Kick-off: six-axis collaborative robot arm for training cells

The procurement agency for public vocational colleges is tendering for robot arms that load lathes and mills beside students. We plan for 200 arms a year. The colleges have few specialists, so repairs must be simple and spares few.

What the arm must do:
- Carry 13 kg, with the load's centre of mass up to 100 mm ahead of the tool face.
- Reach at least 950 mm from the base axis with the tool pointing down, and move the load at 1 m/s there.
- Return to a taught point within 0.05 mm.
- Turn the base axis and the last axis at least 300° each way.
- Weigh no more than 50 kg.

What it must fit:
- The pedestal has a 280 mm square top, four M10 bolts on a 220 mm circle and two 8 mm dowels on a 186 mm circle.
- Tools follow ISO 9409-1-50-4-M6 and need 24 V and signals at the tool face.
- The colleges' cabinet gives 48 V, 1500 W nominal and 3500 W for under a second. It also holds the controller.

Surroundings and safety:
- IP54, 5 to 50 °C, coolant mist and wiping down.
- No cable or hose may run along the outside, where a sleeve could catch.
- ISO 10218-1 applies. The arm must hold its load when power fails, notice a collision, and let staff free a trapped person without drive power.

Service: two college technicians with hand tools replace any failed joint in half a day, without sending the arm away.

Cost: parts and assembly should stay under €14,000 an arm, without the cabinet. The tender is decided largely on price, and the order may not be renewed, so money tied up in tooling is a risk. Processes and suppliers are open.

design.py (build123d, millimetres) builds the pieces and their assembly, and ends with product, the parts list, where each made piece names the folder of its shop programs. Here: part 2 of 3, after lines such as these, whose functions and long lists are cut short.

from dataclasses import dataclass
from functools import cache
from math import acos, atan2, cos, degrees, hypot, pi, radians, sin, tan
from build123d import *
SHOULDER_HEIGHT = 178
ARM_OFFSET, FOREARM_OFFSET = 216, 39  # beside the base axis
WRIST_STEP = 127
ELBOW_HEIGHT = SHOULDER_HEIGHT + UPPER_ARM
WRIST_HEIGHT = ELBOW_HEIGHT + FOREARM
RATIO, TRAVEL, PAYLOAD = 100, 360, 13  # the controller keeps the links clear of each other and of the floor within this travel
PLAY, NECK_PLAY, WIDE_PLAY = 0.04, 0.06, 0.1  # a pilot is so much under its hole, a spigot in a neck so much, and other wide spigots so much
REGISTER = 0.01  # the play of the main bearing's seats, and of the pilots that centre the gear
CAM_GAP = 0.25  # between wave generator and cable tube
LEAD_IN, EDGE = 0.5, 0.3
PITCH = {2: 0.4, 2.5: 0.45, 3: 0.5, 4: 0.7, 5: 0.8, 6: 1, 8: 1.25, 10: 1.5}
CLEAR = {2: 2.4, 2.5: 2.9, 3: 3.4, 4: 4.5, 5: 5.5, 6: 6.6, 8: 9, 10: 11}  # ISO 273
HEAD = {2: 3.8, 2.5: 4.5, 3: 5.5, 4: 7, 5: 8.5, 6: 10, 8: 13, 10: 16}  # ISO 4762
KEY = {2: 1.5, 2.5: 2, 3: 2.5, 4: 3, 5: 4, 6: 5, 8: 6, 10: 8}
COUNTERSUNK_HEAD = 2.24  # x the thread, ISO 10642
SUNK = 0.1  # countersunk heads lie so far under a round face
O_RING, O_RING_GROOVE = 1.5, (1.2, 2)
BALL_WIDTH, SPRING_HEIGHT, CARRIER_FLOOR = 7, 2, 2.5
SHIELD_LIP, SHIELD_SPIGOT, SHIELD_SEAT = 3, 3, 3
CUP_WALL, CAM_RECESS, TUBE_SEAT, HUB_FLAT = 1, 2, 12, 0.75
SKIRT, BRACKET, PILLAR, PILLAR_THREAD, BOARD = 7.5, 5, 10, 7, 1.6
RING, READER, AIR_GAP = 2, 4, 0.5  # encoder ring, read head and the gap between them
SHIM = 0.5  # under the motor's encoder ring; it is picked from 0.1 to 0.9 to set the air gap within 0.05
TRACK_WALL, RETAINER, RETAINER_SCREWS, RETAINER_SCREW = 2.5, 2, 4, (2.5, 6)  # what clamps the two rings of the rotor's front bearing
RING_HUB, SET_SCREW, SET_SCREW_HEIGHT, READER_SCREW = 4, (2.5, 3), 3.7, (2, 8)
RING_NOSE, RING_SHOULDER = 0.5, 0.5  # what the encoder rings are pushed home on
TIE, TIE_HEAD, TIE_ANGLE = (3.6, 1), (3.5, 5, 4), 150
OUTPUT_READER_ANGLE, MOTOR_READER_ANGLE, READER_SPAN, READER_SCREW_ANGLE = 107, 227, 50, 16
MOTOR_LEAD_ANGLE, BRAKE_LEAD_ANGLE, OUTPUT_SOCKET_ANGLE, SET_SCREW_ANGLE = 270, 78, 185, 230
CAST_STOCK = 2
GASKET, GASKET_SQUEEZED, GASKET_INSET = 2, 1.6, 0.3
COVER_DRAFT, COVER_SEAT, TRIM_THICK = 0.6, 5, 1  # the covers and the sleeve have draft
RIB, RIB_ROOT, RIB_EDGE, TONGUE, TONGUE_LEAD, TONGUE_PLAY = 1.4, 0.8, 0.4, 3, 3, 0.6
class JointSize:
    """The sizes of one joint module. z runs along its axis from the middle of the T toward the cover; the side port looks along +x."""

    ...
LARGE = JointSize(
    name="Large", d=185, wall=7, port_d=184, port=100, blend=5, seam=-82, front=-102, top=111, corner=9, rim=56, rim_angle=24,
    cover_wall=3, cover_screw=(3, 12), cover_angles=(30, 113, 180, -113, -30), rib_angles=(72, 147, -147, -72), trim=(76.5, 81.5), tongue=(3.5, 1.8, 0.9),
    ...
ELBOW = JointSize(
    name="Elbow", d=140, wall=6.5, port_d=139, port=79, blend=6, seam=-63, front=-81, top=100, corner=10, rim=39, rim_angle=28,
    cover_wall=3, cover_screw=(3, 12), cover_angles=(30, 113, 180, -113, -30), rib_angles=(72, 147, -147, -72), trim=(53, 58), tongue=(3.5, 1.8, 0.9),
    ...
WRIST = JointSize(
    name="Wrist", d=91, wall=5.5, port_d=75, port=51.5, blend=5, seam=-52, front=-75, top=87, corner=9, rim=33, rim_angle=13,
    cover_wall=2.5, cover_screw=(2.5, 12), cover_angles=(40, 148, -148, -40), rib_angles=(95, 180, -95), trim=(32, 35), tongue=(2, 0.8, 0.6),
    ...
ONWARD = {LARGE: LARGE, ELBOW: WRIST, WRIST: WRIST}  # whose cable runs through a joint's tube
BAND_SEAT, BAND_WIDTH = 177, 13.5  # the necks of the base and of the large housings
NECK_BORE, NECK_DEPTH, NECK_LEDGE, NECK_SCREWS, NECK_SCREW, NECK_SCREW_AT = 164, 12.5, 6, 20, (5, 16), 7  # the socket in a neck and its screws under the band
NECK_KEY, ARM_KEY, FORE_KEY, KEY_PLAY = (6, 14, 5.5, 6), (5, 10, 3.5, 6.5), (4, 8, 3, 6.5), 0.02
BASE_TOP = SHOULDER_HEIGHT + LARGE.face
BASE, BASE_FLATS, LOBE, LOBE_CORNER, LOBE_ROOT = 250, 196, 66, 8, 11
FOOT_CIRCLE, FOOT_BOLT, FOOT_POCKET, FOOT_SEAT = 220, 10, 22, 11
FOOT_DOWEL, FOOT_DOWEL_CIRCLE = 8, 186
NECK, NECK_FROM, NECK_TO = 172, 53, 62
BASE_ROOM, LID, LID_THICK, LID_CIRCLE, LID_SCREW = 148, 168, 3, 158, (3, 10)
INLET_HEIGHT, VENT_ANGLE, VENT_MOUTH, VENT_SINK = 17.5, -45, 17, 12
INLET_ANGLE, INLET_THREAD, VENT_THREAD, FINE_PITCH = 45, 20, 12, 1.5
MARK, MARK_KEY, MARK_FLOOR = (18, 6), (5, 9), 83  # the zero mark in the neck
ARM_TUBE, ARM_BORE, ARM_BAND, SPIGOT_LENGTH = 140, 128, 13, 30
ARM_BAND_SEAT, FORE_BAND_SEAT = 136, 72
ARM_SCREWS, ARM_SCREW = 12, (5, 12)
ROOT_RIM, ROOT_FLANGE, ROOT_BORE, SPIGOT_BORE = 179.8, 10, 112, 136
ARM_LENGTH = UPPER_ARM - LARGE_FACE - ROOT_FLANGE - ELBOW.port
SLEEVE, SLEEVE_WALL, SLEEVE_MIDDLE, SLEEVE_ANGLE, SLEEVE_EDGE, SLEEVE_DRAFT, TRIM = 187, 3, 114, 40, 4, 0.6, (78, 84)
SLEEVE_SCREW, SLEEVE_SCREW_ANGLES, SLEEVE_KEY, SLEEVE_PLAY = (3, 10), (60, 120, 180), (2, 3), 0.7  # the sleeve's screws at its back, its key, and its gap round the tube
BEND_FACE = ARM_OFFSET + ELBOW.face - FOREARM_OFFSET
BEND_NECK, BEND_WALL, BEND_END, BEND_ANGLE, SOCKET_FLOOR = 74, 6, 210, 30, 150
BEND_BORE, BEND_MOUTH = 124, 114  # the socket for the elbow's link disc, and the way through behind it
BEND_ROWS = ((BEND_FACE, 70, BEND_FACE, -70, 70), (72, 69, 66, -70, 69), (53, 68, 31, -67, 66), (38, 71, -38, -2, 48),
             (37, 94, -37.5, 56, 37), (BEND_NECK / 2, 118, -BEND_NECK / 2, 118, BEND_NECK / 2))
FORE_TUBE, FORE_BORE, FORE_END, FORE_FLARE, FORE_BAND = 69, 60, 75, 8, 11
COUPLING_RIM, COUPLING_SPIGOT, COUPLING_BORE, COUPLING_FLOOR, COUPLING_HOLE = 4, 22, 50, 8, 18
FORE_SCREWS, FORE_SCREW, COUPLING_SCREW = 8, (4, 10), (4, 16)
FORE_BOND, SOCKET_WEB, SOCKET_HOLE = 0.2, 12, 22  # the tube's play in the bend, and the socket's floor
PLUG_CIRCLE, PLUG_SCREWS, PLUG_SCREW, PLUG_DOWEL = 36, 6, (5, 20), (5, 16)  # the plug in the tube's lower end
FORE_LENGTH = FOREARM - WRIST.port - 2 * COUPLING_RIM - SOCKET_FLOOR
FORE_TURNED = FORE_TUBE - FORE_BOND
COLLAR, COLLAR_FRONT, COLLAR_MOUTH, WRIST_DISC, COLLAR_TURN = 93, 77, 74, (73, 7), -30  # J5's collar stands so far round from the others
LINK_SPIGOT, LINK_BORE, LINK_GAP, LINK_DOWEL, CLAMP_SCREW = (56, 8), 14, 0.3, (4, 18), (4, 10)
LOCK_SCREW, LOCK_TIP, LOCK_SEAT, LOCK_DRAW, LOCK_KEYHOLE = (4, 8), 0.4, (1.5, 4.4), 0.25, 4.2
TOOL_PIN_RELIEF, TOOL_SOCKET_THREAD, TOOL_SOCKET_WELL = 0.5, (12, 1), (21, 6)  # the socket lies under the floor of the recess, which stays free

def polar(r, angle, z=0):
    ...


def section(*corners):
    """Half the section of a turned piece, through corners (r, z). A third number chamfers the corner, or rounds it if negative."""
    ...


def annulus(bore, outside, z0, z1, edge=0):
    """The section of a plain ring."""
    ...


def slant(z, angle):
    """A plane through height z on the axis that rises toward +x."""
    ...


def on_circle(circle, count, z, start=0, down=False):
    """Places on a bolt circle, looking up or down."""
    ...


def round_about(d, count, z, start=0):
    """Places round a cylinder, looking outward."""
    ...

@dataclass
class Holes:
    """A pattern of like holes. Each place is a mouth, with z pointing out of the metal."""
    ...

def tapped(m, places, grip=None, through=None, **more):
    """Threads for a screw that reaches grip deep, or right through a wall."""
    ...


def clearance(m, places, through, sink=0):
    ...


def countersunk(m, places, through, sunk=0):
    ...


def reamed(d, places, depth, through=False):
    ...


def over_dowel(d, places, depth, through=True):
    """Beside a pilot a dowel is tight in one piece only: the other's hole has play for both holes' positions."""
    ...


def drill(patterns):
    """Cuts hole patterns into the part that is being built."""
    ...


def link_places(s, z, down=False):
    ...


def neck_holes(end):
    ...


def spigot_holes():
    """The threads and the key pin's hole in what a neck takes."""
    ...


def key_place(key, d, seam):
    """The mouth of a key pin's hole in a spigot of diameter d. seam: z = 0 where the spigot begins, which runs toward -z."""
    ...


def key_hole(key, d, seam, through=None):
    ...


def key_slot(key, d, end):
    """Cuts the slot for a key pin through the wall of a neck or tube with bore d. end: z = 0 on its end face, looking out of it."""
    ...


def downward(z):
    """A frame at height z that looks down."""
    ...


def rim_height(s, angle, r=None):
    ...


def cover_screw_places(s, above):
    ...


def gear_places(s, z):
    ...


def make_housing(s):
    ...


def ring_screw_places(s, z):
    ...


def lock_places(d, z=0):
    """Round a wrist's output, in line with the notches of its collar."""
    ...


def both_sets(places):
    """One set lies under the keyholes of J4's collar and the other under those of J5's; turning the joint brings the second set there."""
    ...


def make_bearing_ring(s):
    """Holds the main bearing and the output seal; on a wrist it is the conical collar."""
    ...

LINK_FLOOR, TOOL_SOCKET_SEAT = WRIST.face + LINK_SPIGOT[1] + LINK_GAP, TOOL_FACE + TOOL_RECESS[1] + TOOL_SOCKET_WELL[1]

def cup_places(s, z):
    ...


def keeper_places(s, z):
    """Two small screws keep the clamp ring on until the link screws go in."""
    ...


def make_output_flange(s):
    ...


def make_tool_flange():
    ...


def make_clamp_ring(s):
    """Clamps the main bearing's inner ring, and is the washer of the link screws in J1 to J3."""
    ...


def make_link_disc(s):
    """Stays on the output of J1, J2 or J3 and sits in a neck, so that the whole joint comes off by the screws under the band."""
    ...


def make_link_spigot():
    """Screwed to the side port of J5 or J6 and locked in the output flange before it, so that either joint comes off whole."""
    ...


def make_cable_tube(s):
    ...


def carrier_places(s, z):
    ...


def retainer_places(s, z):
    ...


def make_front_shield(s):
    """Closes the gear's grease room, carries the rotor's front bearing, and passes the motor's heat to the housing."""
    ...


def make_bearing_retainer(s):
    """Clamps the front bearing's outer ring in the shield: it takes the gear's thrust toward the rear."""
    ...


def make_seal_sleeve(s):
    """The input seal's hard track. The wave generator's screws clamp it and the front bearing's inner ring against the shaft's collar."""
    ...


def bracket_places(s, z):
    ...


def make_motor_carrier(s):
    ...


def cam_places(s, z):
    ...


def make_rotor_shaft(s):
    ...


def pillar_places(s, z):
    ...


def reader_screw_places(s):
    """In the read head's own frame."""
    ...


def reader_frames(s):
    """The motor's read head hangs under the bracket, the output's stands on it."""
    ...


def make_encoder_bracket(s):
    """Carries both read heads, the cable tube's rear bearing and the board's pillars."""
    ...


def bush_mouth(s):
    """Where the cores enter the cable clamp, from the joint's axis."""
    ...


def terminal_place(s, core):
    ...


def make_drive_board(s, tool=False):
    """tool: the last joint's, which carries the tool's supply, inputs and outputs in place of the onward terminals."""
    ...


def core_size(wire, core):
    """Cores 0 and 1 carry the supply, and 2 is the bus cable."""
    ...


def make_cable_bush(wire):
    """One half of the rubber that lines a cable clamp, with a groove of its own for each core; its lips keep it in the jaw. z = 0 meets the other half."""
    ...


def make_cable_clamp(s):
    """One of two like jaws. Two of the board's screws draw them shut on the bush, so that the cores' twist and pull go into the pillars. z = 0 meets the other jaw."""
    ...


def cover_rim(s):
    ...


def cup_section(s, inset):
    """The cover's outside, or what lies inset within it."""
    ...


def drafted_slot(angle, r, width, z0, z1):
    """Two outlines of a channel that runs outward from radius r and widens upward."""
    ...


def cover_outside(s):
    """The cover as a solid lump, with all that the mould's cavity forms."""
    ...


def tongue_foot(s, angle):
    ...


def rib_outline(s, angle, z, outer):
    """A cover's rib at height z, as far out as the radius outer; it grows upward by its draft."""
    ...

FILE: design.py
@cache
def cover_room(s):
    """What the mould's core forms: the room, less the screw channels' backs and the ribs, which blend into wall and roof."""
    under = cover_rim(s).offset(-1)
    backs = [(drafted_slot(angle, s.cover_screw_r, HEAD[s.cover_screw[0]] + 4.2, rim_height(s, angle) - 6, s.top), s.cover_wall / 2) for angle in s.cover_angles]
    ribs = [([rib_outline(s, angle, z, s.r) for z in (tongue_foot(s, angle) - TONGUE, s.top)], RIB_ROOT) for angle in s.rib_angles]
    with BuildPart() as room:
        revolve(cup_section(s, s.cover_wall), Axis.Z)
        split(bisect_by=under, keep=Keep.TOP)
        for outlines, root in backs + ribs:
            loft(outlines, ruled=True, mode=Mode.SUBTRACT)
            fillet(room.edges(Select.NEW).filter_by(lambda edge: under.to_local_coords(edge @ 0.5).Z > 0.1), root)
    return room.part


@cache
def cover_tongues(s):
    """Each rib runs on as a tongue that reaches into the housing and locates the cover; its foot tapers, to find the way past board and rim."""
    tongue, (deep, outer_taper, inner_taper) = s.bore_r - TONGUE_PLAY, s.tongue
    with BuildPart() as tongues:
        for angle in s.rib_angles:
            foot = tongue_foot(s, angle)
            with BuildSketch(Plane.XY.offset(foot - TONGUE_LEAD).rotated((0, 0, angle))) as tip:
                with Locations((tongue - deep + inner_taper, 0)):
                    RectangleRounded(deep - 0.1 - outer_taper - inner_taper, RIB - 0.2, RIB_EDGE / 2, align=(Align.MIN, Align.CENTER))
            loft([tip.sketch, *(rib_outline(s, angle, z, tongue - 0.1) for z in (foot, foot + 3 * TONGUE))], ruled=True)
        split(bisect_by=cover_rim(s), keep=Keep.BOTTOM)
    return tongues.part


@cache
def make_cover(s):
    with BuildPart() as cover:
        add(cover_outside(s))
        add(cover_room(s), mode=Mode.SUBTRACT)
        split(bisect_by=cover_rim(s), keep=Keep.TOP)
        add(cover_tongues(s))
    return cover.part


@cache
def make_cover_gasket(s):
    stretch = 1 / cos(radians(s.rim_angle))
    with BuildPart() as gasket:
        with BuildSketch():
            Ellipse((s.r - GASKET_INSET) * stretch, s.r - GASKET_INSET)
            Ellipse((s.bore_r + 0.1) * stretch, s.bore_r + 0.1, mode=Mode.SUBTRACT)
            with Locations(*[(at.position.X * stretch, at.position.Y) for at in cover_screw_places(s, 0)]):
                Circle(CLEAR[s.cover_screw[0]] / 2, mode=Mode.SUBTRACT)
        extrude(amount=GASKET)
    return gasket.part


@cache
def make_trim_ring(s):
    with BuildPart() as ring:
        with BuildSketch():
            Circle(s.trim[1])
            Circle(s.trim[0], mode=Mode.SUBTRACT)
        extrude(amount=TRIM_THICK)
    return ring.part


# seat, outside, width, and how much the bore is stretched
BANDS = dict(large=(BAND_SEAT, LARGE.d, BAND_WIDTH, 3.5), elbow=(ARM_BAND_SEAT, ARM_TUBE, ARM_BAND, 1.8), wrist=(FORE_BAND_SEAT, FORE_END, FORE_BAND, 1.4))


@cache
def make_band(which):
    """A rubber ring that grips its seat and closes the screws under it."""  # drawn as moulded, so it reaches into its seat; stretched on, it stands wider
    seat, outside, width, stretch = BANDS[which]
    with BuildPart() as band:
        revolve(annulus(seat - stretch, outside - stretch / 2, 0, width), Axis.Z)
    return band.part


# ================================================================ base
def base_section():
    rim, seat, ledge = BASE / 2 + 3, BAND_SEAT / 2, BASE_TOP - NECK_DEPTH
    return section((LID / 2 + 0.25, 0), (rim, 0), (rim, 18), (95.5, 35.5, -10), (91, 48), (seat, 49), (seat, NECK_FROM), (NECK / 2, NECK_FROM), (NECK / 2, NECK_TO), (seat, NECK_TO),
                   (seat, BASE_TOP, LEAD_IN), (NECK_BORE / 2, BASE_TOP, LEAD_IN), (NECK_BORE / 2, ledge), (BASE_ROOM / 2, ledge, LEAD_IN), (BASE_ROOM / 2, LID_THICK + 0.5), (LID / 2 + 0.25, LID_THICK + 0.5))


def base_outline():
    with BuildSketch() as outline:
        Rectangle(BASE_FLATS, BASE_FLATS, rotation=45)
        Rectangle(BASE, BASE, mode=Mode.INTERSECT)
        Rectangle(BASE, LOBE)
        Rectangle(LOBE, BASE)
        fillet(outline.vertices().filter_by(lambda v: max(abs(v.X), abs(v.Y)) < BASE / 2 - 1), LOBE_ROOT)
        fillet(outline.vertices().filter_by(lambda v: max(abs(v.X), abs(v.Y)) > BASE / 2 - 1), LOBE_CORNER)
    return outline.sketch


def base_side(angle, r=BASE_FLATS / 2, z=INLET_HEIGHT):
    return round_about(2 * r, 1, z, angle)[0]


def lid_places(z):
    return on_circle(LID_CIRCLE, 4, z, down=True)


def base_holes():
    wall = (BASE_FLATS - BASE_ROOM) / 2 + 1.5
    return dict(neck=neck_holes(Pos(0, 0, BASE_TOP)),
                under=[clearance(FOOT_BOLT, on_circle(FOOT_CIRCLE, 4, 0, down=True), FOOT_SEAT + 1), reamed(FOOT_DOWEL, on_circle(FOOT_DOWEL_CIRCLE, 2, 0, down=True), 12),
                       tapped(LID_SCREW[0], lid_places(LID_THICK + 0.5), LID_SCREW[1] - LID_THICK)],
                vent=[Holes([base_side(VENT_ANGLE)], VENT_THREAD - FINE_PITCH, wall, True, VENT_THREAD, wall, FINE_PITCH, VENT_MOUTH, VENT_SINK)],
                inlet=[Holes([base_side(INLET_ANGLE)], INLET_THREAD - FINE_PITCH, wall, True, INLET_THREAD, wall, FINE_PITCH)])


def foot_pockets():
    with BuildSketch(Plane.XY.offset(FOOT_SEAT)) as pockets:
        with PolarLocations(FOOT_CIRCLE / 2 + FOOT_POCKET / 2, 4):
            SlotCenterToCenter(FOOT_POCKET, FOOT_POCKET)
    return pockets.sketch


def zero_mark():
    with BuildSketch(Plane(base_side(VENT_ANGLE, MARK_FLOOR, NECK_FROM + MARK[1] / 2 + 0.5))) as mark:
        RectangleRounded(MARK[1], MARK[0], 2.1)
        with Locations((MARK[1] / 2, 0)):
            RectangleRounded(MARK_KEY[1], MARK_KEY[0], 2.1)
    return mark.sketch


@cache
def make_base():
    with BuildPart() as base:
        revolve(base_section(), Axis.Z)
        extrude(base_outline(), amount=BASE_TOP, mode=Mode.INTERSECT)
        extrude(foot_pockets(), amount=NECK_FROM, mode=Mode.SUBTRACT)
        extrude(zero_mark(), amount=20, mode=Mode.SUBTRACT)
        key_slot(NECK_KEY, NECK_BORE, Pos(0, 0, BASE_TOP))
        drill(h for group in base_holes().values() for h in group)
    return base.part


def lid_holes():
    return [countersunk(LID_SCREW[0], lid_places(0), LID_THICK)]


@cache
def make_base_lid():
    with BuildPart() as lid:
        with BuildSketch():
            Circle(LID / 2)
        extrude(amount=LID_THICK)
        drill(lid_holes())
    return lid.part


# ================================================================ upper arm
def root_section():
    rim, spigot, top = ROOT_RIM / 2, (ARM_BORE - WIDE_PLAY) / 2, ROOT_FLANGE + SPIGOT_LENGTH
    plug, foot = (NECK_BORE - NECK_PLAY) / 2, 0.5 - NECK_DEPTH
    return section((SPIGOT_BORE / 2, foot, EDGE), (plug, foot, LEAD_IN), (plug, 0), (rim, 0, EDGE),
                   (rim, ROOT_FLANGE, 1), (spigot, ROOT_FLANGE), (spigot, top, LEAD_IN), (ROOT_BORE / 2, top, LEAD_IN), (ROOT_BORE / 2, 0, 1), (SPIGOT_BORE / 2, 0, -2))


def arm_places(d, z):
    return round_about(d, ARM_SCREWS, z, 180 / ARM_SCREWS)


def sleeve_places(d):
    return [round_about(d, 1, ROOT_FLANGE / 2, angle)[0] for angle in SLEEVE_SCREW_ANGLES]


def root_holes():
    return [*spigot_holes(), tapped(ARM_SCREW[0], arm_places(ARM_BORE, ROOT_FLANGE + SPIGOT_LENGTH / 2), through=9), key_hole(ARM_KEY, ARM_BORE, downward(ROOT_FLANGE), 9),
            tapped(SLEEVE_SCREW[0], sleeve_places(ROOT_RIM), SLEEVE_SCREW[1] - SLEEVE_WALL)]


@cache
def make_arm_root():
    with BuildPart() as root:
        revolve(root_section(), Axis.Z)
        drill(root_holes())
        with BuildSketch():  # the notch for the sleeve's key
            with Locations((ROOT_RIM / 2, 0)):
                SlotOverall(2 * SLEEVE_KEY[1] + 2, SLEEVE_KEY[0] + 1)
        extrude(amount=ROOT_FLANGE, mode=Mode.SUBTRACT)
    return root.part


def arm_tube_section():
    outside, bore, seat, band = ARM_TUBE / 2, ARM_BORE / 2, SPIGOT_LENGTH + 2, ARM_LENGTH - ARM_BAND
    return section((bore, 0, LEAD_IN), (outside, 0, EDGE), (outside, band, EDGE), (ARM_BAND_SEAT / 2, band), (ARM_BAND_SEAT / 2, ARM_LENGTH, EDGE), (bore, ARM_LENGTH, LEAD_IN),
                   (bore, ARM_LENGTH - seat), (bore - 0.25, ARM_LENGTH - seat), (bore - 0.25, seat), (bore, seat))


def arm_tube_holes():
    wall = (ARM_TUBE - ARM_BORE) / 2 + 0.5
    return [countersunk(ARM_SCREW[0], arm_places(ARM_TUBE, SPIGOT_LENGTH / 2), wall, SUNK),
            countersunk(ARM_SCREW[0], arm_places(ARM_BAND_SEAT, ARM_LENGTH - ARM_BAND / 2), wall, SUNK)]


@cache
def make_arm_tube():
    with BuildPart() as tube:
        revolve(arm_tube_section(), Axis.Z)
        for end in (downward(0), Pos(0, 0, ARM_LENGTH)):
            key_slot(ARM_KEY, ARM_BORE, end)
        drill(arm_tube_holes())
    return tube.part


SLEEVE_TOP = slant(SLEEVE_MIDDLE, -SLEEVE_ANGLE)
TRIM_SEAT = slant(SLEEVE_MIDDLE - TRIM_THICK / 2 / cos(radians(SLEEVE_ANGLE)), -SLEEVE_ANGLE).offset(-TRIM_THICK / 2)


@cache
def sleeve_lump(inset):
    """The sleeve as a solid lump, or the room that lies inset within it."""
    r, high = SLEEVE / 2 - inset, 2 * SLEEVE_MIDDLE
    with BuildPart() as lump:
        Cone(r, r - high * tan(radians(SLEEVE_DRAFT)), high, rotation=(0, 0, 180), align=(Align.CENTER, Align.CENTER, Align.MIN))
        split(bisect_by=SLEEVE_TOP.offset(-inset), keep=Keep.BOTTOM)
        fillet(lump.faces().sort_by(Axis.Z)[-1].edges(), SLEEVE_EDGE - inset)
    return lump.part


@cache
def sleeve_outside():
    """All that the mould's cavity forms: the skin and the groove for the trim."""
    slope, high, shift = tan(radians(SLEEVE_DRAFT)), 2 * SLEEVE_MIDDLE, TRIM_THICK * sin(radians(SLEEVE_ANGLE)) / 2
    with BuildPart() as groove:
        inner, outer = TRIM[0] - shift - 0.1, TRIM[1] + shift + 0.1
        revolve(section((inner + 25 * slope, 0), (outer - 25 * slope, 0), (outer + (high - 25) * slope, high), (inner - (high - 25) * slope, high)), Axis.Z)
        split(bisect_by=SLEEVE_TOP.offset(-TRIM_THICK), keep=Keep.TOP)
    with BuildPart() as lump:
        add(sleeve_lump(0))
        add(groove.part, mode=Mode.SUBTRACT)
    return lump.part


@cache
def sleeve_room():
    """All that the mould's core forms: the room, the hole for the tube and the key."""
    wall = SLEEVE / 2 - SLEEVE_WALL
    with BuildPart() as room:
        add(sleeve_lump(SLEEVE_WALL))
        with BuildSketch():
            Circle(ARM_TUBE / 2 + SLEEVE_PLAY)
        extrude(amount=2 * SLEEVE_MIDDLE)
        for z, grown in ((-1, 0), (SLEEVE_MIDDLE / 2, 0.5)):
            with BuildSketch(Plane.XY.offset(z)):
                with Locations((wall, 0)):
                    Rectangle(2 * (SLEEVE_KEY[1] + grown), SLEEVE_KEY[0] + 2 * grown)
        loft(ruled=True, mode=Mode.SUBTRACT)
    return room.part


def sleeve_holes():
    return [countersunk(SLEEVE_SCREW[0], sleeve_places(SLEEVE), SLEEVE_WALL + 0.5, SUNK)]


@cache
def make_sleeve():
    with BuildPart() as sleeve:
        add(sleeve_outside())
        add(sleeve_room(), mode=Mode.SUBTRACT)
        drill(sleeve_holes())
    return sleeve.part


@cache
def make_sleeve_trim():
    stretch = 1 / cos(radians(SLEEVE_ANGLE))
    with BuildPart() as trim:
        with BuildSketch():
            Ellipse(TRIM[1] * stretch, TRIM[1])
            Ellipse(TRIM[0] * stretch, TRIM[0], mode=Mode.SUBTRACT)
        extrude(amount=TRIM_THICK)
    return trim.part


# ================================================================ forearm
@cache
def bend_body(inset):
    """A smooth body along BEND_ROWS (a cubic B-spline through oval sections) that runs on as a straight neck, or the room inset within it."""
    rows = []
    for xi, zi, xo, zo, half in BEND_ROWS:
        inner, outer = Vector(xi, 0, zi), Vector(xo, 0, zo)
        step = (outer - inner).normalized() * inset
        rows.append([inner + step, outer - step, Vector(0, half - inset, 0)])
    mixed = lambda *shares: [sum((row[k] * share for row, share in shares), Vector()) for k in range(3)]
    rows = [mixed((rows[0], 2), (rows[1], -1)), *rows, mixed((rows[-1], 2), (rows[-2], -1))]
    spans = [[mixed((a, 1 / 6), (b, 2 / 3), (c, 1 / 6)), mixed((b, 2 / 3), (c, 1 / 3)), mixed((b, 1 / 3), (c, 2 / 3)), mixed((b, 1 / 6), (c, 2 / 3), (d, 1 / 6))]
             for a, b, c, d in zip(rows, rows[1:], rows[2:], rows[3:])]
    last, up = spans[-1][-1], Vector(0, 0, BEND_END + 60 - BEND_ROWS[-1][1])
    spans.append([last, [last[0] + up, last[1] + up, last[2]]])
    skin = [Face.make_bezier_surface([[inner, inner + half * 2 * side, outer + half * 2 * side, outer] for inner, outer, half in span], [[1, 1 / 3, 1 / 3, 1]] * len(span))
            for span in spans for side in (1, -1)]
    ends = [Face(Wire([face.edges().sort_by(axis)[-1] for face in faces])) for faces, axis in ((skin[:2], Axis.X), (skin[-2:], Axis.Z))]
    return Solid(Shell([*skin, *ends])).fix()


BEND_LINK = Plane(origin=(BEND_FACE, 0, 0), x_dir=(0, 0, -1), z_dir=(1, 0, 0))
BEND_TOP = slant(BEND_END, -BEND_ANGLE)


@cache
def bend_room():
    with BuildPart() as room:
        add(bend_body(BEND_WALL))
        split(bisect_by=BEND_LINK.offset(-NECK_DEPTH - NECK_LEDGE), keep=Keep.BOTTOM)
        fillet(room.faces().sort_by(Axis.X)[-1].edges(), 3)
        with BuildSketch(BEND_LINK):
            Circle(BEND_MOUTH / 2)
        extrude(amount=-NECK_DEPTH - NECK_LEDGE - 1)
        hole, wall, under, top = SOCKET_HOLE / 2, BEND_NECK / 2, SOCKET_FLOOR - SOCKET_WEB, SOCKET_FLOOR + CAST_STOCK  # the socket's floor
        revolve(section((hole, under, -3), (wall - BEND_WALL - 4, under), (wall, under - BEND_WALL - 4), (wall, top), (hole, top)), Axis.Z, mode=Mode.SUBTRACT)
    return room.part


def plug_places(z):
    return on_circle(PLUG_CIRCLE, PLUG_SCREWS, z, 180 / PLUG_SCREWS)


def bend_holes():
    return dict(neck=[countersunk(NECK_SCREW[0], [BEND_LINK.location * at for at in arm_places(ARM_BAND_SEAT, -ARM_BAND / 2)], (ARM_BAND_SEAT - BEND_BORE) / 2 + 0.5, SUNK)],
                socket=[tapped(PLUG_SCREW[0], plug_places(SOCKET_FLOOR), through=SOCKET_WEB), over_dowel(PLUG_DOWEL[0], on_circle(PLUG_CIRCLE, 1, SOCKET_FLOOR), SOCKET_WEB)])


@cache
def make_forearm_bend():
    with BuildPart() as bend:
        add(bend_body(0))
        add(bend_room(), mode=Mode.SUBTRACT)
        with BuildSketch(Plane.XY.offset(SOCKET_FLOOR)):
            Circle(FORE_TUBE / 2)
        extrude(amount=BEND_END, mode=Mode.SUBTRACT)
        split(bisect_by=BEND_TOP, keep=Keep.BOTTOM)
        with BuildSketch(BEND_LINK):  # the seat of a band that lies flush, black on black, over the link disc's screws
            Circle(ELBOW.r + 1)
            Circle(ARM_BAND_SEAT / 2, mode=Mode.SUBTRACT)
        extrude(amount=-ARM_BAND, mode=Mode.SUBTRACT)
        drill([Holes([BEND_LINK.location], BEND_BORE, NECK_DEPTH, True, countersink=BEND_BORE + 2 * LEAD_IN)])
        key_slot(ARM_KEY, BEND_BORE, BEND_LINK.location)
        drill(h for group in bend_holes().values() for h in group)
    return bend.part


def forearm_tube_section():
    outside, end, bore, band = FORE_TURNED / 2, FORE_END / 2, FORE_BORE / 2, FORE_LENGTH - FORE_BAND
    seat = COUPLING_SPIGOT + 2
    return section((bore, seat, EDGE), (bore + 1, seat), (bore + 1, 0, LEAD_IN), (outside, 0, LEAD_IN), (outside, band - FORE_FLARE, -12), (end, band - 1), (end, band, EDGE), (FORE_BAND_SEAT / 2, band),
                   (FORE_BAND_SEAT / 2, FORE_LENGTH, EDGE), (bore + 1, FORE_LENGTH, LEAD_IN), (bore + 1, FORE_LENGTH - seat), (bore, FORE_LENGTH - seat, EDGE))


def fore_places(d, z):
    return round_about(d, FORE_SCREWS, z, 180 / FORE_SCREWS)


def forearm_tube_holes():
    return [countersunk(FORE_SCREW[0], fore_places(FORE_BAND_SEAT, FORE_LENGTH - FORE_BAND / 2), 5.5, SUNK),
            countersunk(FORE_SCREW[0], fore_places(FORE_TURNED, COUPLING_SPIGOT / 2), 4, SUNK)]


@cache
def make_forearm_tube():
    with BuildPart() as tube:
        revolve(forearm_tube_section(), Axis.Z)
        for end in (downward(0), Pos(0, 0, FORE_LENGTH)):
            key_slot(FORE_KEY, FORE_BORE + 2, end)
        drill(forearm_tube_holes())
    return tube.part


def plug_section():
    """z = 0 is the face that bears on the floor of the bend's socket."""
    spigot, end, rim = (FORE_BORE + 2 - PLAY) / 2, COUPLING_RIM + COUPLING_SPIGOT, FORE_TURNED / 2
    return section((COUPLING_HOLE / 2, 0, LEAD_IN), (rim, 0, 2), (rim, COUPLING_RIM), (spigot, COUPLING_RIM), (spigot, end, LEAD_IN), (COUPLING_BORE / 2, end, LEAD_IN),
                   (COUPLING_BORE / 2, COUPLING_FLOOR), (COUPLING_HOLE / 2, COUPLING_FLOOR, 1))


def plug_holes():
    flip = Rot(180, 0, 0)
    return dict(under=[clearance(PLUG_SCREW[0], [at * flip for at in plug_places(0)], COUPLING_FLOOR), reamed(PLUG_DOWEL[0], on_circle(PLUG_CIRCLE, 1, 0, down=True), COUPLING_FLOOR, through=True)],
                side=[tapped(FORE_SCREW[0], fore_places(FORE_BORE + 2, COUPLING_RIM + COUPLING_SPIGOT / 2), through=6.5), key_hole(FORE_KEY, FORE_BORE + 2, downward(COUPLING_RIM), 6.5)])


@cache
def make_forearm_plug():
    """Screwed into the tube's lower end and down to the bend: it clocks the wrist, and holds it if the bond should fail."""
    with BuildPart() as plug:
        revolve(plug_section(), Axis.Z)
        drill(h for group in plug_holes().values() for h in group)
    return plug.part


def coupling_section():
    """z = 0 is the face that bears on the wrist housing."""
    pilot, spigot, end = (WRIST.pilot - PLAY) / 2, (FORE_BORE + 2 - PLAY) / 2, -COUPLING_RIM - COUPLING_SPIGOT
    return section((COUPLING_HOLE / 2, 3, LEAD_IN), (COUPLING_HOLE / 2, -COUPLING_FLOOR, 1), (COUPLING_BORE / 2, -COUPLING_FLOOR), (COUPLING_BORE / 2, end, LEAD_IN), (spigot, end, LEAD_IN),
                   (spigot, -COUPLING_RIM), (FORE_END / 2, -COUPLING_RIM, EDGE), (FORE_END / 2, 0, EDGE), (pilot, 0), (pilot, 3, LEAD_IN))


def coupling_holes():
    return dict(top=[clearance(COUPLING_SCREW[0], link_places(WRIST, 0), COUPLING_FLOOR), over_dowel(WRIST.dowel[0], on_circle(WRIST.link_circle, 1, 0, 180), COUPLING_FLOOR)],
                side=[tapped(FORE_SCREW[0], fore_places(FORE_BORE + 2, -COUPLING_RIM - FORE_BAND / 2), through=6.5), key_hole(FORE_KEY, FORE_BORE + 2, Pos(0, 0, -COUPLING_RIM), 6.5)])


@cache
def make_forearm_coupling():
    with BuildPart() as coupling:
        revolve(coupling_section(), Axis.Z)
        drill(h for group in coupling_holes().values() for h in group)
    return coupling.part


# ================================================================ bought parts
@cache
def make_cap_screw(m, length):
    with BuildPart() as screw:
        revolve(section((0, -length), (m / 2, -length, m / 10), (m / 2, 0), (HEAD[m] / 2, 0), (HEAD[m] / 2, m, m / 10), (0, m)), Axis.Z)
        with BuildSketch(Plane.XY.offset(m)):
            RegularPolygon(KEY[m] / 2, 6, major_radius=False)
        extrude(amount=-0.55 * m, mode=Mode.SUBTRACT)
    return screw.part


@cache
def make_countersunk_screw(m, length):
    head = COUNTERSUNK_HEAD * m / 2
    with BuildPart() as screw:
        revolve(section((0, -length), (m / 2, -length, m / 10), (m / 2, m / 2 - head), (head, 0), (0, 0)), Axis.Z)
        with BuildSketch():
            RegularPolygon(0.3 * m, 6, major_radius=False)
        extrude(amount=-0.44 * m, mode=Mode.SUBTRACT)
    return screw.part


@cache
def make_button_screw(m, length):
    with BuildPart() as screw:
        revolve(section((0, -length), (m / 2, -length, m / 10), (m / 2, 0), (0.95 * m, 0), (0.95 * m, 0.12 * m), (0.45 * m, 0.55 * m, -0.3 * m), (0, 0.55 * m)), Axis.Z)
        with BuildSketch(Plane.XY.offset(0.55 * m)):
            RegularPolygon(m / 3, 6, major_radius=False)
        extrude(amount=-0.35 * m, mode=Mode.SUBTRACT)
    return screw.part


@cache
def make_dowel(d, length):
    with BuildPart() as pin:
        revolve(section((0, 0), (d / 2, 0, d / 10), (d / 2, length, d / 10), (0, length)), Axis.Z)
    return pin.part


@cache
def make_ring(bore, outside, width):
    with BuildPart() as ring:
        revolve(annulus(bore, outside, 0, width, EDGE), Axis.Z)
    return ring.part


@cache
def make_shim(s):
    with BuildPart() as shim:
        revolve(annulus(s.ring_journal + WIDE_PLAY, s.ring_journal + 5, 0, SHIM), Axis.Z)
    return shim.part


@cache
def make_bearing_race(bore, outside, width, inner):
    """One ring of a bearing."""
    r = bore / 2 + 0.2 * (outside - bore) + 0.1 * (not inner)
    own, ridge, run = (bore if inner else outside) / 2, 0.06 * (outside - bore), 0.2 * width + 0.02 * (not inner)
    with BuildPart() as ring:
        revolve(section((own, 0, EDGE), (r, 0), (r, width / 2 - run), (r + ridge, width / 2 - run), (r + ridge, width / 2 + run), (r, width / 2 + run), (r, width), (own, width, EDGE)), Axis.Z)
    return ring.part


@cache
def make_lip_seal(bore, outside, width):
    with BuildPart() as seal:  # its rubber is 0.2 over the seat and 0.2 under the shaft
        revolve(section((outside / 2 + 0.1, 0), (outside / 2 + 0.1, width), (outside / 2 - 1, width), (outside / 2 - 1, 1.2), (bore / 2 + 1.6, 1.2), (bore / 2 + 1.2, width - 0.4),
                        (bore / 2 - 0.1, width - 0.4), (bore / 2 - 0.1, width - 1.2), (bore / 2 + 0.8, 0)), Axis.Z)
    return seal.part


@cache
def make_o_ring(bore):
    with BuildPart() as ring:
        Torus((bore + O_RING) / 2, O_RING / 2)
    return ring.part


@cache
def make_circular_spline(s):
    bore, outside, pilot, front = s.cup / 2 + 0.2, (s.spline[0] - REGISTER) / 2, (s.spline_pilot[0] - REGISTER) / 2, s.spline_face - s.spline_pilot[1]
    with BuildPart() as spline:
        revolve(section((bore, front), (pilot, front, EDGE), (pilot, s.spline_face), (outside, s.spline_face), (outside, s.spline_back, EDGE), (bore, s.spline_back)), Axis.Z)
        drill([clearance(s.gear_screw[0], gear_places(s, s.spline_back), s.spline[1])])
    return spline.part


@cache
def make_flexspline(s):
    (boss, bore, thick), r = s.boss, s.cup / 2
    with BuildPart() as cup:
        revolve(section((bore / 2, s.cup_face), (boss / 2, s.cup_face), (boss / 2, s.cup_face + 1), (r, s.cup_face + 1, -2), (r, s.spline_back - 0.5), (r - CUP_WALL, s.spline_back - 0.5),
                        (r - CUP_WALL, s.cup_face + 1 + CUP_WALL, -1), (boss / 2 + 1.5, s.cup_face + 1 + CUP_WALL), (boss / 2 + 1, s.cup_face + thick), (bore / 2, s.cup_face + thick)), Axis.Z)
        drill([clearance(s.cup_screw[0], cup_places(s, s.cup_face + thick), thick)])
    return cup.part


@cache
def make_wave_generator(s):
    """The solid type, ordered bored and drilled for the hollow shaft."""
    front, back, r, nose = s.spline_face + 0.5, s.cam_back, s.cup / 2 - CUP_WALL - 0.1, (s.front_journal + REGISTER) / 2
    bore = s.tube[1] / 2 + CAM_GAP
    with BuildPart() as cam:
        revolve(section((bore, front, EDGE), (r, front, LEAD_IN), (r, back), (nose, back), (nose, back - CAM_RECESS), (bore, back - CAM_RECESS)), Axis.Z)
        drill([clearance(s.cam_screw[0], cam_places(s, front), back - front - CAM_RECESS)])
    return cam.part


@cache
def make_stator(s):
    bore, outside, front, back = s.rotor / 2 + 0.5, s.stator / 2, s.stack_front - s.winding, s.stack_back + s.winding
    with BuildPart() as stator:
        revolve(section((bore, s.stack_front), (bore + 1, s.stack_front), (bore + 1, front, 1), (outside - 1.3, front, 1), (outside - 1.3, s.stack_front), (outside, s.stack_front),
                        (outside, s.stack_back), (outside - 1.3, s.stack_back), (outside - 1.3, back, 1), (bore + 1, back, 1), (bore + 1, s.stack_back), (bore, s.stack_back)), Axis.Z)
    return stator.part


def brake_disc(s):
    """Radius and faces of the friction disc, and the hub's radius."""
    middle = s.brake_face + 5
    return s.bracket_circle / 2 - 4, middle - 1, middle + 1, s.rear_ball[0] / 2 + 3


@cache
def make_brake(s):
    disc, z0, z1, hub = brake_disc(s)
    r, pilot, spigot, bore = s.brake[0] / 2, s.brake_pilot / 2, (s.skirt_bore - PLAY) / 2, hub + 0.5
    with BuildPart() as brake:
        revolve(section((bore, s.brake_face + 1.2), (pilot, s.brake_face + 1.2), (pilot, s.brake_face), (r, s.brake_face), (r, s.brake_back), (spigot, s.brake_back),
                        (spigot, s.brake_back + 0.6), (bore, s.brake_back + 0.6), (bore, z1 + 0.1), (disc + 0.5, z1 + 0.1), (disc + 0.5, z0 - 0.1), (bore, z0 - 0.1)), Axis.Z)
        drill([clearance(s.bracket_screw[0], bracket_places(s, s.brake_back), s.brake[1])])
    return brake.part


@cache
def make_brake_hub(s):
    disc, z0, z1, hub = brake_disc(s)
    front, back = s.hub_front, s.brake_back - 0.2
    with BuildPart() as rotor:
        revolve(section((0, front), (hub, front), (hub, z0), (disc, z0), (disc, z1), (hub, z1), (hub, back), (0, back)), Axis.Z)
        with BuildSketch(Plane.XY.offset(front)):
            Circle((s.hub_seat + PLAY) / 2)
            Rectangle(s.d, s.hub_flats + PLAY, mode=Mode.INTERSECT)
        extrude(amount=back - front, mode=Mode.SUBTRACT)
    return rotor.part


def set_screw_place(flats):
    """In an encoder ring's own frame."""
    return round_about(flats + 2 * SET_SCREW[1], 1, SET_SCREW_HEIGHT, 90)[0]


@cache
def make_encoder_ring(outside, seat, flats, nose=0):
    """The magnetic track looks toward +z, as does the hub. Its back stops on a shim, or its nose on a bearing's inner ring, which sets the air gap; one set screw holds it."""
    with BuildPart() as ring:
        for d, high in ((outside, RING), (flats + 2 * SET_SCREW[1], RING + RING_HUB), (seat + 2.4, RING + RING_HUB + nose)):
            with BuildSketch():
                Circle(d / 2)
            extrude(amount=high)
        with BuildSketch():
            Circle((seat + PLAY) / 2)
            if flats < seat:
                Rectangle(outside, flats + PLAY, mode=Mode.INTERSECT)
        extrude(amount=RING + RING_HUB + nose, mode=Mode.SUBTRACT)
        drill([Holes([set_screw_place(flats)], SET_SCREW[0], SET_SCREW[1] + 0.5, True)])
    return ring.part

@cache
def make_set_screw(m, length, tip=None):
    """tip: the flat of a cone point."""
    with BuildPart() as screw:
        revolve(section((0, -length), (m / 2, -length, (m - tip) / 2 if tip else 0.12 * m), (m / 2, 0), (0, 0)), Axis.Z)
        with BuildSketch():
            RegularPolygon(m / 4, 6, major_radius=False)
        extrude(amount=-0.39 * length, mode=Mode.SUBTRACT)
    return screw.part


def tied(s, core):
    """Where a core of the side port's cable lies on the motor carrier, under the tie."""
    r, angle = (s.carrier + core_size(s, core)) / 2, s.tie_angles[core == 2]
    return polar(r, angle + degrees((-0.5, 0.5, 0)[core] * s.power / r), s.tie)


def tie_loop(s, grown):
    """The carrier's outline, with a tent over each core."""
    r = s.carrier / 2 + grown
    with BuildSketch() as loop:
        Circle(r)
        for core in range(3):
            middle, small = tied(s, core), core_size(s, core) / 2 + grown
            angle, spread = degrees(atan2(middle.Y, middle.X)), degrees(acos((r - small) / hypot(middle.X, middle.Y)))
            left, right, foot = polar(1, angle - spread), polar(1, angle + spread), Vector(middle.X, middle.Y)
            Polygon((0, 0), left * r, foot + left * small, foot + polar(small, angle), foot + right * small, right * r, align=None)
    return loop.sketch


@cache
def make_cable_tie(s):
    """Drawn tight round the motor carrier and the three cores."""
    with BuildPart() as tie:
        with BuildSketch(Plane.XY.offset(s.tie - TIE[0] / 2)):
            add(tie_loop(s, TIE[1]))
            add(tie_loop(s, 0), mode=Mode.SUBTRACT)
        extrude(amount=TIE[0])
        with Locations(Rot(0, 0, TIE_ANGLE) * Pos(s.carrier / 2 + TIE[1] / 2, 0, s.tie)):
            Box(*TIE_HEAD, align=(Align.MIN, Align.CENTER, Align.CENTER))
    return tie.part


@cache
def make_read_head(s):
    inner, outer = s.reader
    with BuildPart() as head:
        with BuildSketch():
            Circle(outer)
            Circle(inner, mode=Mode.SUBTRACT)
            Polygon((0, 0), polar(2 * outer, -READER_SPAN / 2), polar(2 * outer, READER_SPAN / 2), align=None, mode=Mode.INTERSECT)
            with Locations(*reader_screw_places(s)):
                Circle(CLEAR[2] / 2, mode=Mode.SUBTRACT)
        extrude(amount=READER)
    return head.part


@cache
def make_pillar():
    with BuildPart() as pillar:
        with BuildSketch():
            RegularPolygon(2.5, 6, major_radius=False)
        extrude(amount=PILLAR)
        Cylinder(1.5, 6, align=(Align.CENTER, Align.CENTER, Align.MAX))
        with Locations((0, 0, PILLAR)):
            Hole(1.5, PILLAR_THREAD)
    return pillar.part


@cache
def make_socket(length, width, height):
    """A board socket with its plug in it; the cut corners are its key."""
    with BuildPart() as socket:
        Box(length, width, height, align=(Align.CENTER, Align.CENTER, Align.MIN))
        chamfer(socket.edges().filter_by(Axis.Z).group_by(Axis.Y)[-1], 1)
    return socket.part


@cache
def make_terminal(wire, m):
    side, high = wire.terminal
    with BuildPart() as terminal:
        Box(side, side, high, align=(Align.CENTER, Align.CENTER, Align.MIN))
        with Locations((0, 0, high)):
            Hole(m / 2, terminal_thread(wire))
    return terminal.part


def terminal_thread(wire):
    return min(wire.terminal[1], 5.5)


def lug_reach(wire, m):
    """From the middle of a lug's eye to the end of its barrel."""
    return m + wire.lug[1] + 3 + (wire is LARGE)


@cache
def make_ring_lug(wire, m):
    """DIN 46234; its barrel, crimped shut on the core, looks along +x."""
    (barrel, long, thick), reach = wire.lug, lug_reach(wire, m)
    with BuildPart() as lug:
        with BuildSketch():
            Circle(m)
            Rectangle(reach - long + 1, barrel - 1, align=(Align.MIN, Align.CENTER))
            Circle(m / 2 + 0.15, mode=Mode.SUBTRACT)
        extrude(amount=thick)
        with Locations((reach - long / 2, 0, barrel / 2 + 0.1)):
            Cylinder(barrel / 2, long, rotation=(0, 90, 0))
    return lug.part


@cache
def make_panel_fitting(thread, length, nut, high, barrel=0, tall=0):
    """A threaded socket or plug: a hexagon on z = 0, its thread below, and its barrel above."""
    with BuildPart() as fitting:
        with BuildSketch():
            RegularPolygon(nut / 2, 6, major_radius=False)
        extrude(amount=high)
        Cylinder(thread / 2, length, align=(Align.CENTER, Align.CENTER, Align.MAX))
        if barrel:
            Cylinder(barrel / 2, tall, align=(Align.CENTER, Align.CENTER, Align.MIN))
            with Locations((0, 0, tall)):
                Hole(0.4 * barrel, tall - 1)
    return fitting.part


@cache
def make_vent():
    with BuildPart() as vent:
        revolve(section((0, -8), (VENT_THREAD / 2, -8), (VENT_THREAD / 2, 0), (7.5, 0), (7.5, 4, 0.5), (0, 4)), Axis.Z)
        with BuildSketch(Plane.XY.offset(4)):
            RegularPolygon(3, 6, major_radius=False)
        extrude(amount=-4, mode=Mode.SUBTRACT)
    return vent.part


# ================================================================ the six joints
@dataclass
class Joint:
    name: str
    size: JointSize
    frame: Location
    case: str  # the body that its housing belongs to
    out: str  # the body that its output belongs to
    collar_turn: int = 0

    def point(j, *p):
        return [round(v, 3) for v in (j.frame * Pos(*p)).position]

    def way(j, *v):
        return [round(c, 4) for c in (j.frame * Pos(*v)).position - j.frame.position]


def frame(origin, port, rear):
    return Plane(origin=origin, x_dir=port, z_dir=rear).location


WRIST_OFFSET = FOREARM_OFFSET + WRIST_STEP
J1, J2, J3, J4, J5, J6 = JOINTS = (
    Joint("J1", LARGE, frame((0, 0, SHOULDER_HEIGHT), (1, 0, 0), (0, 0, 1)), "shoulder", "base"),
    Joint("J2", LARGE, frame((ARM_OFFSET, 0, SHOULDER_HEIGHT), (0, 0, 1), (1, 0, 0)), "upper arm", "shoulder"),
    Joint("J3", ELBOW, frame((ARM_OFFSET, 0, ELBOW_HEIGHT), (0, 0, -1), (1, 0, 0)), "upper arm", "forearm"),
    Joint("J4", WRIST, frame((FOREARM_OFFSET, 0, WRIST_HEIGHT), (0, 0, -1), (-1, 0, 0)), "forearm", "wrist 1"),
    Joint("J5", WRIST, frame((WRIST_OFFSET, 0, WRIST_HEIGHT), (-1, 0, 0), (0, 0, -1)), "wrist 1", "wrist 2", collar_turn=COLLAR_TURN),
    Joint("J6", WRIST, frame((WRIST_OFFSET, 0, WRIST_HEIGHT + WRIST_STEP), (0, 0, -1), (-1, 0, 0)), "wrist 2", "flange"))


def sockets(s, tool=False):
    """Each socket of a drive board: angle, radius, its size with the plug in it (along the radius, across, high), whether it hangs under the board, and its type.
    The supply and motor sockets hang clear of the brake, with 11 mm or more under their plugs, which pull out by 7 mm at most."""
    r, mouth, bus = 31.5 if s is WRIST else 52.5, bush_mouth(s) + ONWARD[s].bus_socket, "JST GH 6-way"
    tube = {"tool lead socket": (0, mouth, (6.5, 10, 3), False, "JST SH 8-way side entry")} if tool else {"tube bus socket": (0, mouth, (7.2, 10.8, 4.4), False, f"{bus} side entry")}
    power = {} if s is LARGE else {"port power socket": (s.tie_angles[0], min(r, s.board[1] / 2 - 5), (8.2, 15.5, 24), True, "XT60UPB")}  # the elbow's hang where its rim is low enough for a finger
    port_bus = {LARGE: (36, 59.5), ELBOW: (s.tie_angles[1], r), WRIST: (53, r)}[s]
    return tube | power | {"port bus socket": (*port_bus, (4.5, 10.8, 7.3), True, bus),
                           "motor socket": (MOTOR_LEAD_ANGLE, r, *(((5.5, 12, 20), True, "MR30") if s is WRIST else ((7, 21, 24), True, "MR60"))),
                           "thermistor socket": (304 if s is WRIST else 240, r, (4, 4, 6.3), True, "JST SH 2-way"), "brake socket": (BRAKE_LEAD_ANGLE, r, (4.5, 6, 7.3), True, "JST GH 2-way"),
                           "motor encoder socket": (MOTOR_READER_ANGLE, r, (4, 8, 6.3), True, "JST SH 6-way"), "output encoder socket": (OUTPUT_SOCKET_ANGLE, r, (4, 8, 6.3), True, "JST SH 6-way")}


POLES = ("plus", "minus")


def lug_places(s, core):
    """The tube's core comes from the clamp; in J1 and J2 the onward core's lug lies on it, so that the next joints' current doesn't cross the board."""
    wire = ONWARD[s]
    eye = Pos(0, 0, s.board_top + wire.terminal[1]) * terminal_place(s, core)
    return [eye * Rot(0, 0, 180), *([eye * Pos(0, 0, wire.lug[2])] if s is LARGE else [])]


def joint_kit(j):
    """What one joint is built of. Piece: (case, out or rotor; its solid; its places in the joint; how it is made or bought)."""
    s, here, up, flip = j.size, [Location()], lambda z: [Pos(0, 0, z)], Rot(180, 0, 0)
    folder = lambda piece: f"{s.name} {piece}".lower().replace(" ", "_")
    made = lambda piece, material, finish: dict(folder=folder(piece), material=material, finish=finish)
    unit = lambda name, grams, finish="steel", material="steel", **more: dict(bought=name, grams=grams, finish=finish, material=material, **more)
    screws = lambda side, size, places: (side, make_cap_screw(*size), places, dict(bought="ISO4762 M{}x{}".format(*size)))
    seal = lambda size: dict(bought="rotary shaft lip seal NBR {}x{}x{}".format(*size), material="rubber NBR", finish="black rubber")
    wire, jaws = ONWARD[s], [Pos(s.clamp_x, 0, s.board_top + s.jaw[1]) * Rot(turned, 0, 0) for turned in (0, 180)]

    def bearing(piece, name, size, z, side, grams):
        rings = (("inner", side, 0.4), ("outer", "case", 0.6))
        return {f"{piece} {ring} ring": (on, make_bearing_race(*size, ring == "inner"), up(z), unit("{} {}x{}x{}".format(name, *size), round(share * grams, 1), material="bearing steel 100Cr6"))
                for ring, on, share in rings}

    gear, grams, turn = f"strain wave gear set CSG-{s.gear}-{RATIO}-2A, size {s.gear}, ratio {RATIO}", s.grams, Rot(0, 0, j.collar_turn)
    motor = f"frameless servo motor {s.stator}x{s.stack}, 48 V, {s.motor_nm} N m rated, {s.nm_per_amp} N m/A of peak phase current, with winding thermistor"
    brake = f"spring-applied holding brake {s.brake_nm} N m, 48 V, 8 W to pull in and 2 W to hold"
    encoder = lambda what: f"magnetic ring encoder {s.encoder} mm, absolute 20 bit, 3.3 V, air gap 0.2 to 0.8 mm, {what}"
    under, over = reader_frames(s)
    ring_high, tube = RING + AIR_GAP + READER, s.tube[1] - PLAY
    motor_ring, output_ring = Pos(0, 0, s.ring_shoulder + SHIM), Pos(0, 0, s.bracket_back + ring_high) * Rot(0, 0, SET_SCREW_ANGLE + 90) * flip
    set_thread = lambda flats: [{"male": False, "d": SET_SCREW[0], "pitch": PITCH[SET_SCREW[0]],
                                 "from": [0, flats / 2 + SET_SCREW[1], SET_SCREW_HEIGHT], "to": [0, flats / 2, SET_SCREW_HEIGHT]}]
    kit = {
        "housing": ("case", make_housing(s), here, made("housing", "aluminium A356", BLUE)),
        "bearing ring": ("case", make_bearing_ring(s), [turn], made("bearing ring", "aluminium 6061-T6", BLACK if s is WRIST else BLUE)),
        "ring screw": screws("case", s.ring_screw, [turn * at for at in ring_screw_places(s, s.ring_seat)]),
        "O-ring": ("case", make_o_ring(s.nose - 0.2), up((s.gland_front + s.gland_back) / 2), dict(bought=f"ORING {s.o_ring}x{O_RING}", material="rubber NBR")),  # drawn stretched
        "output seal": ("case", make_lip_seal(*s.seal), up(s.seal_back - s.seal[2]), seal(s.seal)),
        **bearing("main bearing", f"crossed roller bearing {s.bearings[0]}", s.main, s.main_front, "out", grams["main"]),
        "output flange": ("out", make_output_flange(s), here, made("output flange", "aluminium 7075-T6", "aluminium")),
        "clamp ring": ("out", make_clamp_ring(s), up(s.main_back), made("clamp ring", "spring steel", "steel")),
        "cable tube": ("out", make_cable_tube(s), here, made("cable tube", "case-hardening steel 16MnCr5", "blackened steel")),
        "flexspline": ("out", make_flexspline(s), here, unit(gear, grams["cup"])),
        "flexspline screw, thread lock": screws("out", s.cup_screw, cup_places(s, s.cup_face + s.boss[2])),
        "circular spline": ("case", make_circular_spline(s), here, unit(gear, grams["spline"])),
        "wave generator": ("rotor", make_wave_generator(s), here, unit(gear, grams["cam"])),
        "wave generator screw, thread lock": screws("rotor", s.cam_screw, cam_places(s, s.spline_face + 0.5)),
        "front shield": ("case", make_front_shield(s), here, made("front shield", "aluminium 6061-T6", "aluminium")),
        "gear screw": screws("case", s.gear_screw, gear_places(s, s.spline_back + SHIELD_SEAT)),
        "input seal": ("case", make_lip_seal(*s.motor_seal), [Pos(0, 0, s.spline_back + s.motor_seal[2]) * flip], seal(s.motor_seal)),
        "seal sleeve": ("rotor", make_seal_sleeve(s), here, made("seal sleeve", "bearing steel 100Cr6", "steel")),
        "bearing retainer": ("case", make_bearing_retainer(s), up(s.shield_back), made("bearing retainer", "stainless steel 304", "steel")),
        "retainer screw, thread lock": ("case", make_countersunk_screw(*RETAINER_SCREW), retainer_places(s, s.shield_back + RETAINER), dict(bought="ISO10642 M{}x{}".format(*RETAINER_SCREW))),
        "tube seal": ("rotor", make_lip_seal(*s.tube_seal), [downward(s.shaft_nose + s.tube_seal[2])], seal(s.tube_seal)),
        **bearing("front bearing", f"ball bearing {s.bearings[1]}-2RS C3", (*s.front_ball, BALL_WIDTH), s.ball_front, "rotor", grams["balls"][0]),
        **bearing("rear bearing", f"ball bearing {s.bearings[2]}-2RS C3", (*s.rear_ball, BALL_WIDTH), s.carrier_wall, "rotor", grams["balls"][1]),
        "rotor shaft": ("rotor", make_rotor_shaft(s), here, made("rotor shaft", "stainless steel 303", "steel")),
        "rotor": ("rotor", make_ring(s.rotor_seat, s.rotor, s.stack), up(s.stack_front), unit(motor, grams["rotor"], "blackened steel")),
        "stator": ("case", make_stator(s), here, unit(motor, grams["stator"], "copper")),
        "motor carrier": ("case", make_motor_carrier(s), here, made("motor carrier", "aluminium 6061-T6", "aluminium")),
        "carrier screw": screws("case", s.carrier_screw, carrier_places(s, s.carrier_face + s.carrier_flange)),
        "preload washer": ("case", make_ring(s.rear_ball[1] - 4, s.rear_ball[1] - 0.4, SPRING_HEIGHT + 0.04), up(s.carrier_wall + BALL_WIDTH - 0.02),
                           unit(f"wave washer for a {s.rear_ball[1]} mm bearing, 3 mm free, {SPRING_HEIGHT} mm fitted", 2, material="spring steel")),
        "brake": ("case", make_brake(s), here, unit(brake, round(0.85 * grams["brake"]), "zinc steel")),
        "brake hub": ("rotor", make_brake_hub(s), here, unit(brake, round(0.15 * grams["brake"]))),
        "encoder shim": ("rotor", make_shim(s), up(s.ring_shoulder), unit(f"shim ring {s.ring_journal + WIDE_PLAY:g}x{s.ring_journal + 5:g}, picked from 0.1 to 0.9 mm in steps of 0.05", round(make_shim(s).volume * 0.008, 1), material="stainless steel 304")),
        "motor encoder ring": ("rotor", make_encoder_ring(s.encoder, s.ring_journal, s.hub_flats), [motor_ring], unit(encoder("motor"), grams["encoder"], "blackened steel", threads=set_thread(s.hub_flats))),
        "motor set screw, thread lock": ("rotor", make_set_screw(*SET_SCREW), [motor_ring * set_screw_place(s.hub_flats)], dict(bought="ISO4026 M{}x{}".format(*SET_SCREW))),
        "motor encoder head": ("case", make_read_head(s), [under], unit(encoder("motor read head"), 4, "green plastic", "FR4")),
        "output encoder ring": ("out", make_encoder_ring(s.encoder, tube, tube, RING_NOSE), [output_ring], unit(encoder("output"), grams["encoder"], "blackened steel", threads=set_thread(tube))),
        "output set screw, thread lock": ("out", make_set_screw(*SET_SCREW), [output_ring * set_screw_place(tube)], dict(bought="ISO4026 M{}x{}".format(*SET_SCREW))),
        "output encoder head": ("case", make_read_head(s), [over], unit(encoder("output read head with non-volatile turn counter"), 4, "green plastic", "FR4")),
        "read head screw": screws("case", READER_SCREW, [head * at * Pos(0, 0, READER) for head in (under, over) for at in reader_screw_places(s)]),
        "encoder bracket": ("case", make_encoder_bracket(s), here, made("encoder bracket", "aluminium 6061-T6", "aluminium")),
        "bracket screw": screws("case", s.bracket_screw, bracket_places(s, s.bracket_back)),
        **bearing("tube bearing", f"ball bearing {s.bearings[3]}-2RS", s.tube_ball, s.bracket_back - s.tube_ball[2], "out", grams["balls"][2]),
        "pillar": ("case", make_pillar(), pillar_places(s, s.bracket_back), unit(f"hex pillar M3x{PILLAR}, male-female", 1.3, "brass", "brass C360", threads=[
            thread(True, 3, 0.5, 0, -6), thread(False, 3, 0.5, PILLAR, PILLAR - PILLAR_THREAD)])),
        "drive board": ("case", make_drive_board(s), up(s.board_face), made("drive board", "FR4", "green plastic")),
        "cable clamp": ("case", make_cable_clamp(s), jaws, made("cable clamp", "aluminium 6061-T6", "aluminium")),
        "cable bush": ("case", make_cable_bush(wire), jaws, dict(folder=f"{wire.name.lower()}_cable_bush", material="rubber EPDM", finish="black rubber")),
        "cable clamp screw": ("case", make_button_screw(3, s.jaw[3]), pillar_places(s, s.board_top + 2 * s.jaw[1])[::2], dict(bought=f"ISO7380 M3x{s.jaw[3]}")),
        "cable tie": ("case", make_cable_tie(s), here, unit(f"cable tie {TIE[0]} mm, heat-stabilised", 1, "black plastic", "PA6", flexible=True)),
        "board screw": screws("case", (3, 6), pillar_places(s, s.board_top)[1:2]),
        "cover gasket": ("case", make_cover_gasket(s), [slant(s.rim, s.rim_angle).location * Pos(GASKET_SQUEEZED / 2 * tan(radians(s.rim_angle)), 0)], made("cover gasket", "rubber EPDM", "black rubber")),
        "cover": ("case", make_cover(s), here, made("cover", "PC-ABS", BLACK_PLASTIC)),
        "cover screw": ("case", make_cap_screw(*s.cover_screw), cover_screw_places(s, COVER_SEAT + 1), dict(bought="ISO4762 M{}x{}".format(*s.cover_screw), finish="blackened steel")),
        "trim ring": ("case", make_trim_ring(s), up(s.top - TRIM_THICK), made("trim ring", "acrylic", "white plastic"))}
    kit["ring screw"][3]["finish"] = "blackened steel"
    if s is WRIST:
        kit["clamp screw"] = screws("out", CLAMP_SCREW, link_places(s, s.main_back + s.clamp))
    else:
        kit["keeper screw"] = screws("out", (3, 8), keeper_places(s, s.main_back + s.clamp))
        kit["link screw"] = screws("out", s.link_screw, link_places(s, s.main_back + s.clamp))
        kit["dowel"] = ("out", make_dowel(*s.dowel), [Pos(s.link_circle / 2, 0, s.face - s.dowel[1] / 2)], dict(bought="ISO2338 {}x{}".format(*s.dowel)))
        kit["link disc"] = ("out", make_link_disc(s), up(s.face), made("link disc", "aluminium 6061-T6", "aluminium"))
        kit["key pin"] = key_pin("out", *((NECK_KEY, NECK_BORE) if s is LARGE else (ARM_KEY, BEND_BORE)), Pos(0, 0, s.face))
    if j in (J4, J5):
        (m, length), top = LOCK_SCREW, LINK_SPIGOT[0] - LOCK_SEAT[1] + LOCK_TIP + 2 * (LOCK_DRAW + LOCK_SCREW[1])
        kit["link spigot"] = ("out", make_link_spigot(), here, made("link spigot", "alloy steel 42CrMo4", "blackened steel"))
        kit["link screw"] = screws("out", s.link_screw, link_places(s, s.face + LINK_SPIGOT[1] - s.link_screw[0] - 0.2))
        kit["dowel"] = ("out", make_dowel(*LINK_DOWEL), [Pos(s.link_circle / 2, 0, s.face - s.dowel[1] / 2)], dict(bought="ISO2338 {}x{}".format(*LINK_DOWEL)))
        kit["lock screw, thread lock"] = ("out", make_set_screw(m, length, LOCK_TIP), both_sets(lock_places(top)),
                                          unit(f"cone-point set screw ISO 4027 M{m}x{length}, 45H, tightened to 2.2 N m", 0.5, "blackened steel", threads=[thread(True, m, PITCH[m], 0, (m - LOCK_TIP) / 2 - length)]))
    for core, (pole, m) in enumerate(zip(POLES, wire.studs) if j is not J6 else ()):  # the poles' threads differ, so that the lugs can't be swapped
        high, lugs = wire.terminal[1], lug_places(s, core)
        kit[f"{pole} terminal"] = ("case", make_terminal(wire, m), [Pos(0, 0, s.board_top) * terminal_place(s, core)], unit(
            f"board screw terminal REDCUBE THR M{m}, {70 if wire is LARGE else 50} A", round(wire.terminal[0] ** 2 * high / 130, 1), "zinc steel", "brass C360", threads=[thread(False, m, PITCH[m], high, high - terminal_thread(wire))]))
        kit[f"{pole} lug"] = ("case", make_ring_lug(wire, m), lugs, unit(f"crimp ring lug DIN 46234 M{m}, for {6 if wire is LARGE else 1.5} mm2", 1.5 if wire is LARGE else 0.6, "zinc steel", "copper"))
        kit[f"{pole} terminal screw"] = screws("case", (m, 6 if wire is LARGE else m + 1), [lugs[-1] * Pos(0, 0, wire.lug[2])])
    for piece, (angle, r, size, hangs, kind) in sockets(s, j is J6).items():
        place = Pos(polar(r, angle, s.board_face + BOARD * (not hangs))) * Rot(0, 0, angle) * Rot(180 * hangs, 0, 0)
        kit[piece] = ("case", make_socket(*size), [place], unit(f"{kind} socket with keyed plug, {piece[:-7]}", round(size[0] * size[1] * size[2] / 600, 1), "yellow plastic" if kind[0] != "J" else "white plastic", "PA6"))
    kit = {f"{s.name} {piece}": parts for piece, parts in kit.items()}
    if j is J6:
        del kit["Wrist drive board"], kit["Wrist output flange"]
        kit["Tool drive board"] = ("case", make_drive_board(s, True), up(s.board_face), dict(folder="tool_drive_board", material="FR4", finish="green plastic"))
        kit["Tool flange"] = ("out", make_tool_flange(), here, dict(folder="tool_flange", material="aluminium 7075-T6", finish="aluminium"))
        kit["Tool socket"] = ("out", make_panel_fitting(TOOL_SOCKET_THREAD[0], 5, 14, 3, 10, TOOL_SOCKET_WELL[1] - 0.5), [downward(TOOL_SOCKET_SEAT)],  # it turns with the tool, whose plug reaches it through the centring spigot's bore
                              unit("M8 8-pin panel socket with seal and potted torsion lead, 24 V 1.5 A", 10, "blackened steel", "brass C360", threads=[thread(True, *TOOL_SOCKET_THREAD, 0, -5)]))
    return kit


def key_pin(body, key, d, seam):
    return body, make_dowel(*key[:2]), [key_place(key, d, seam) * Pos(0, 0, key[2] - key[1])], dict(bought="ISO2338 {}x{}".format(*key))


def thread(male, d, pitch, z0, z1):
    return {"male": male, "d": d, "pitch": pitch, "from": [0, 0, z0], "to": [0, 0, z1]}


BLUE, BLACK, BLACK_PLASTIC = "#a9d9e3 paint", "#2e2d2d paint", "#2e2d2d plastic"
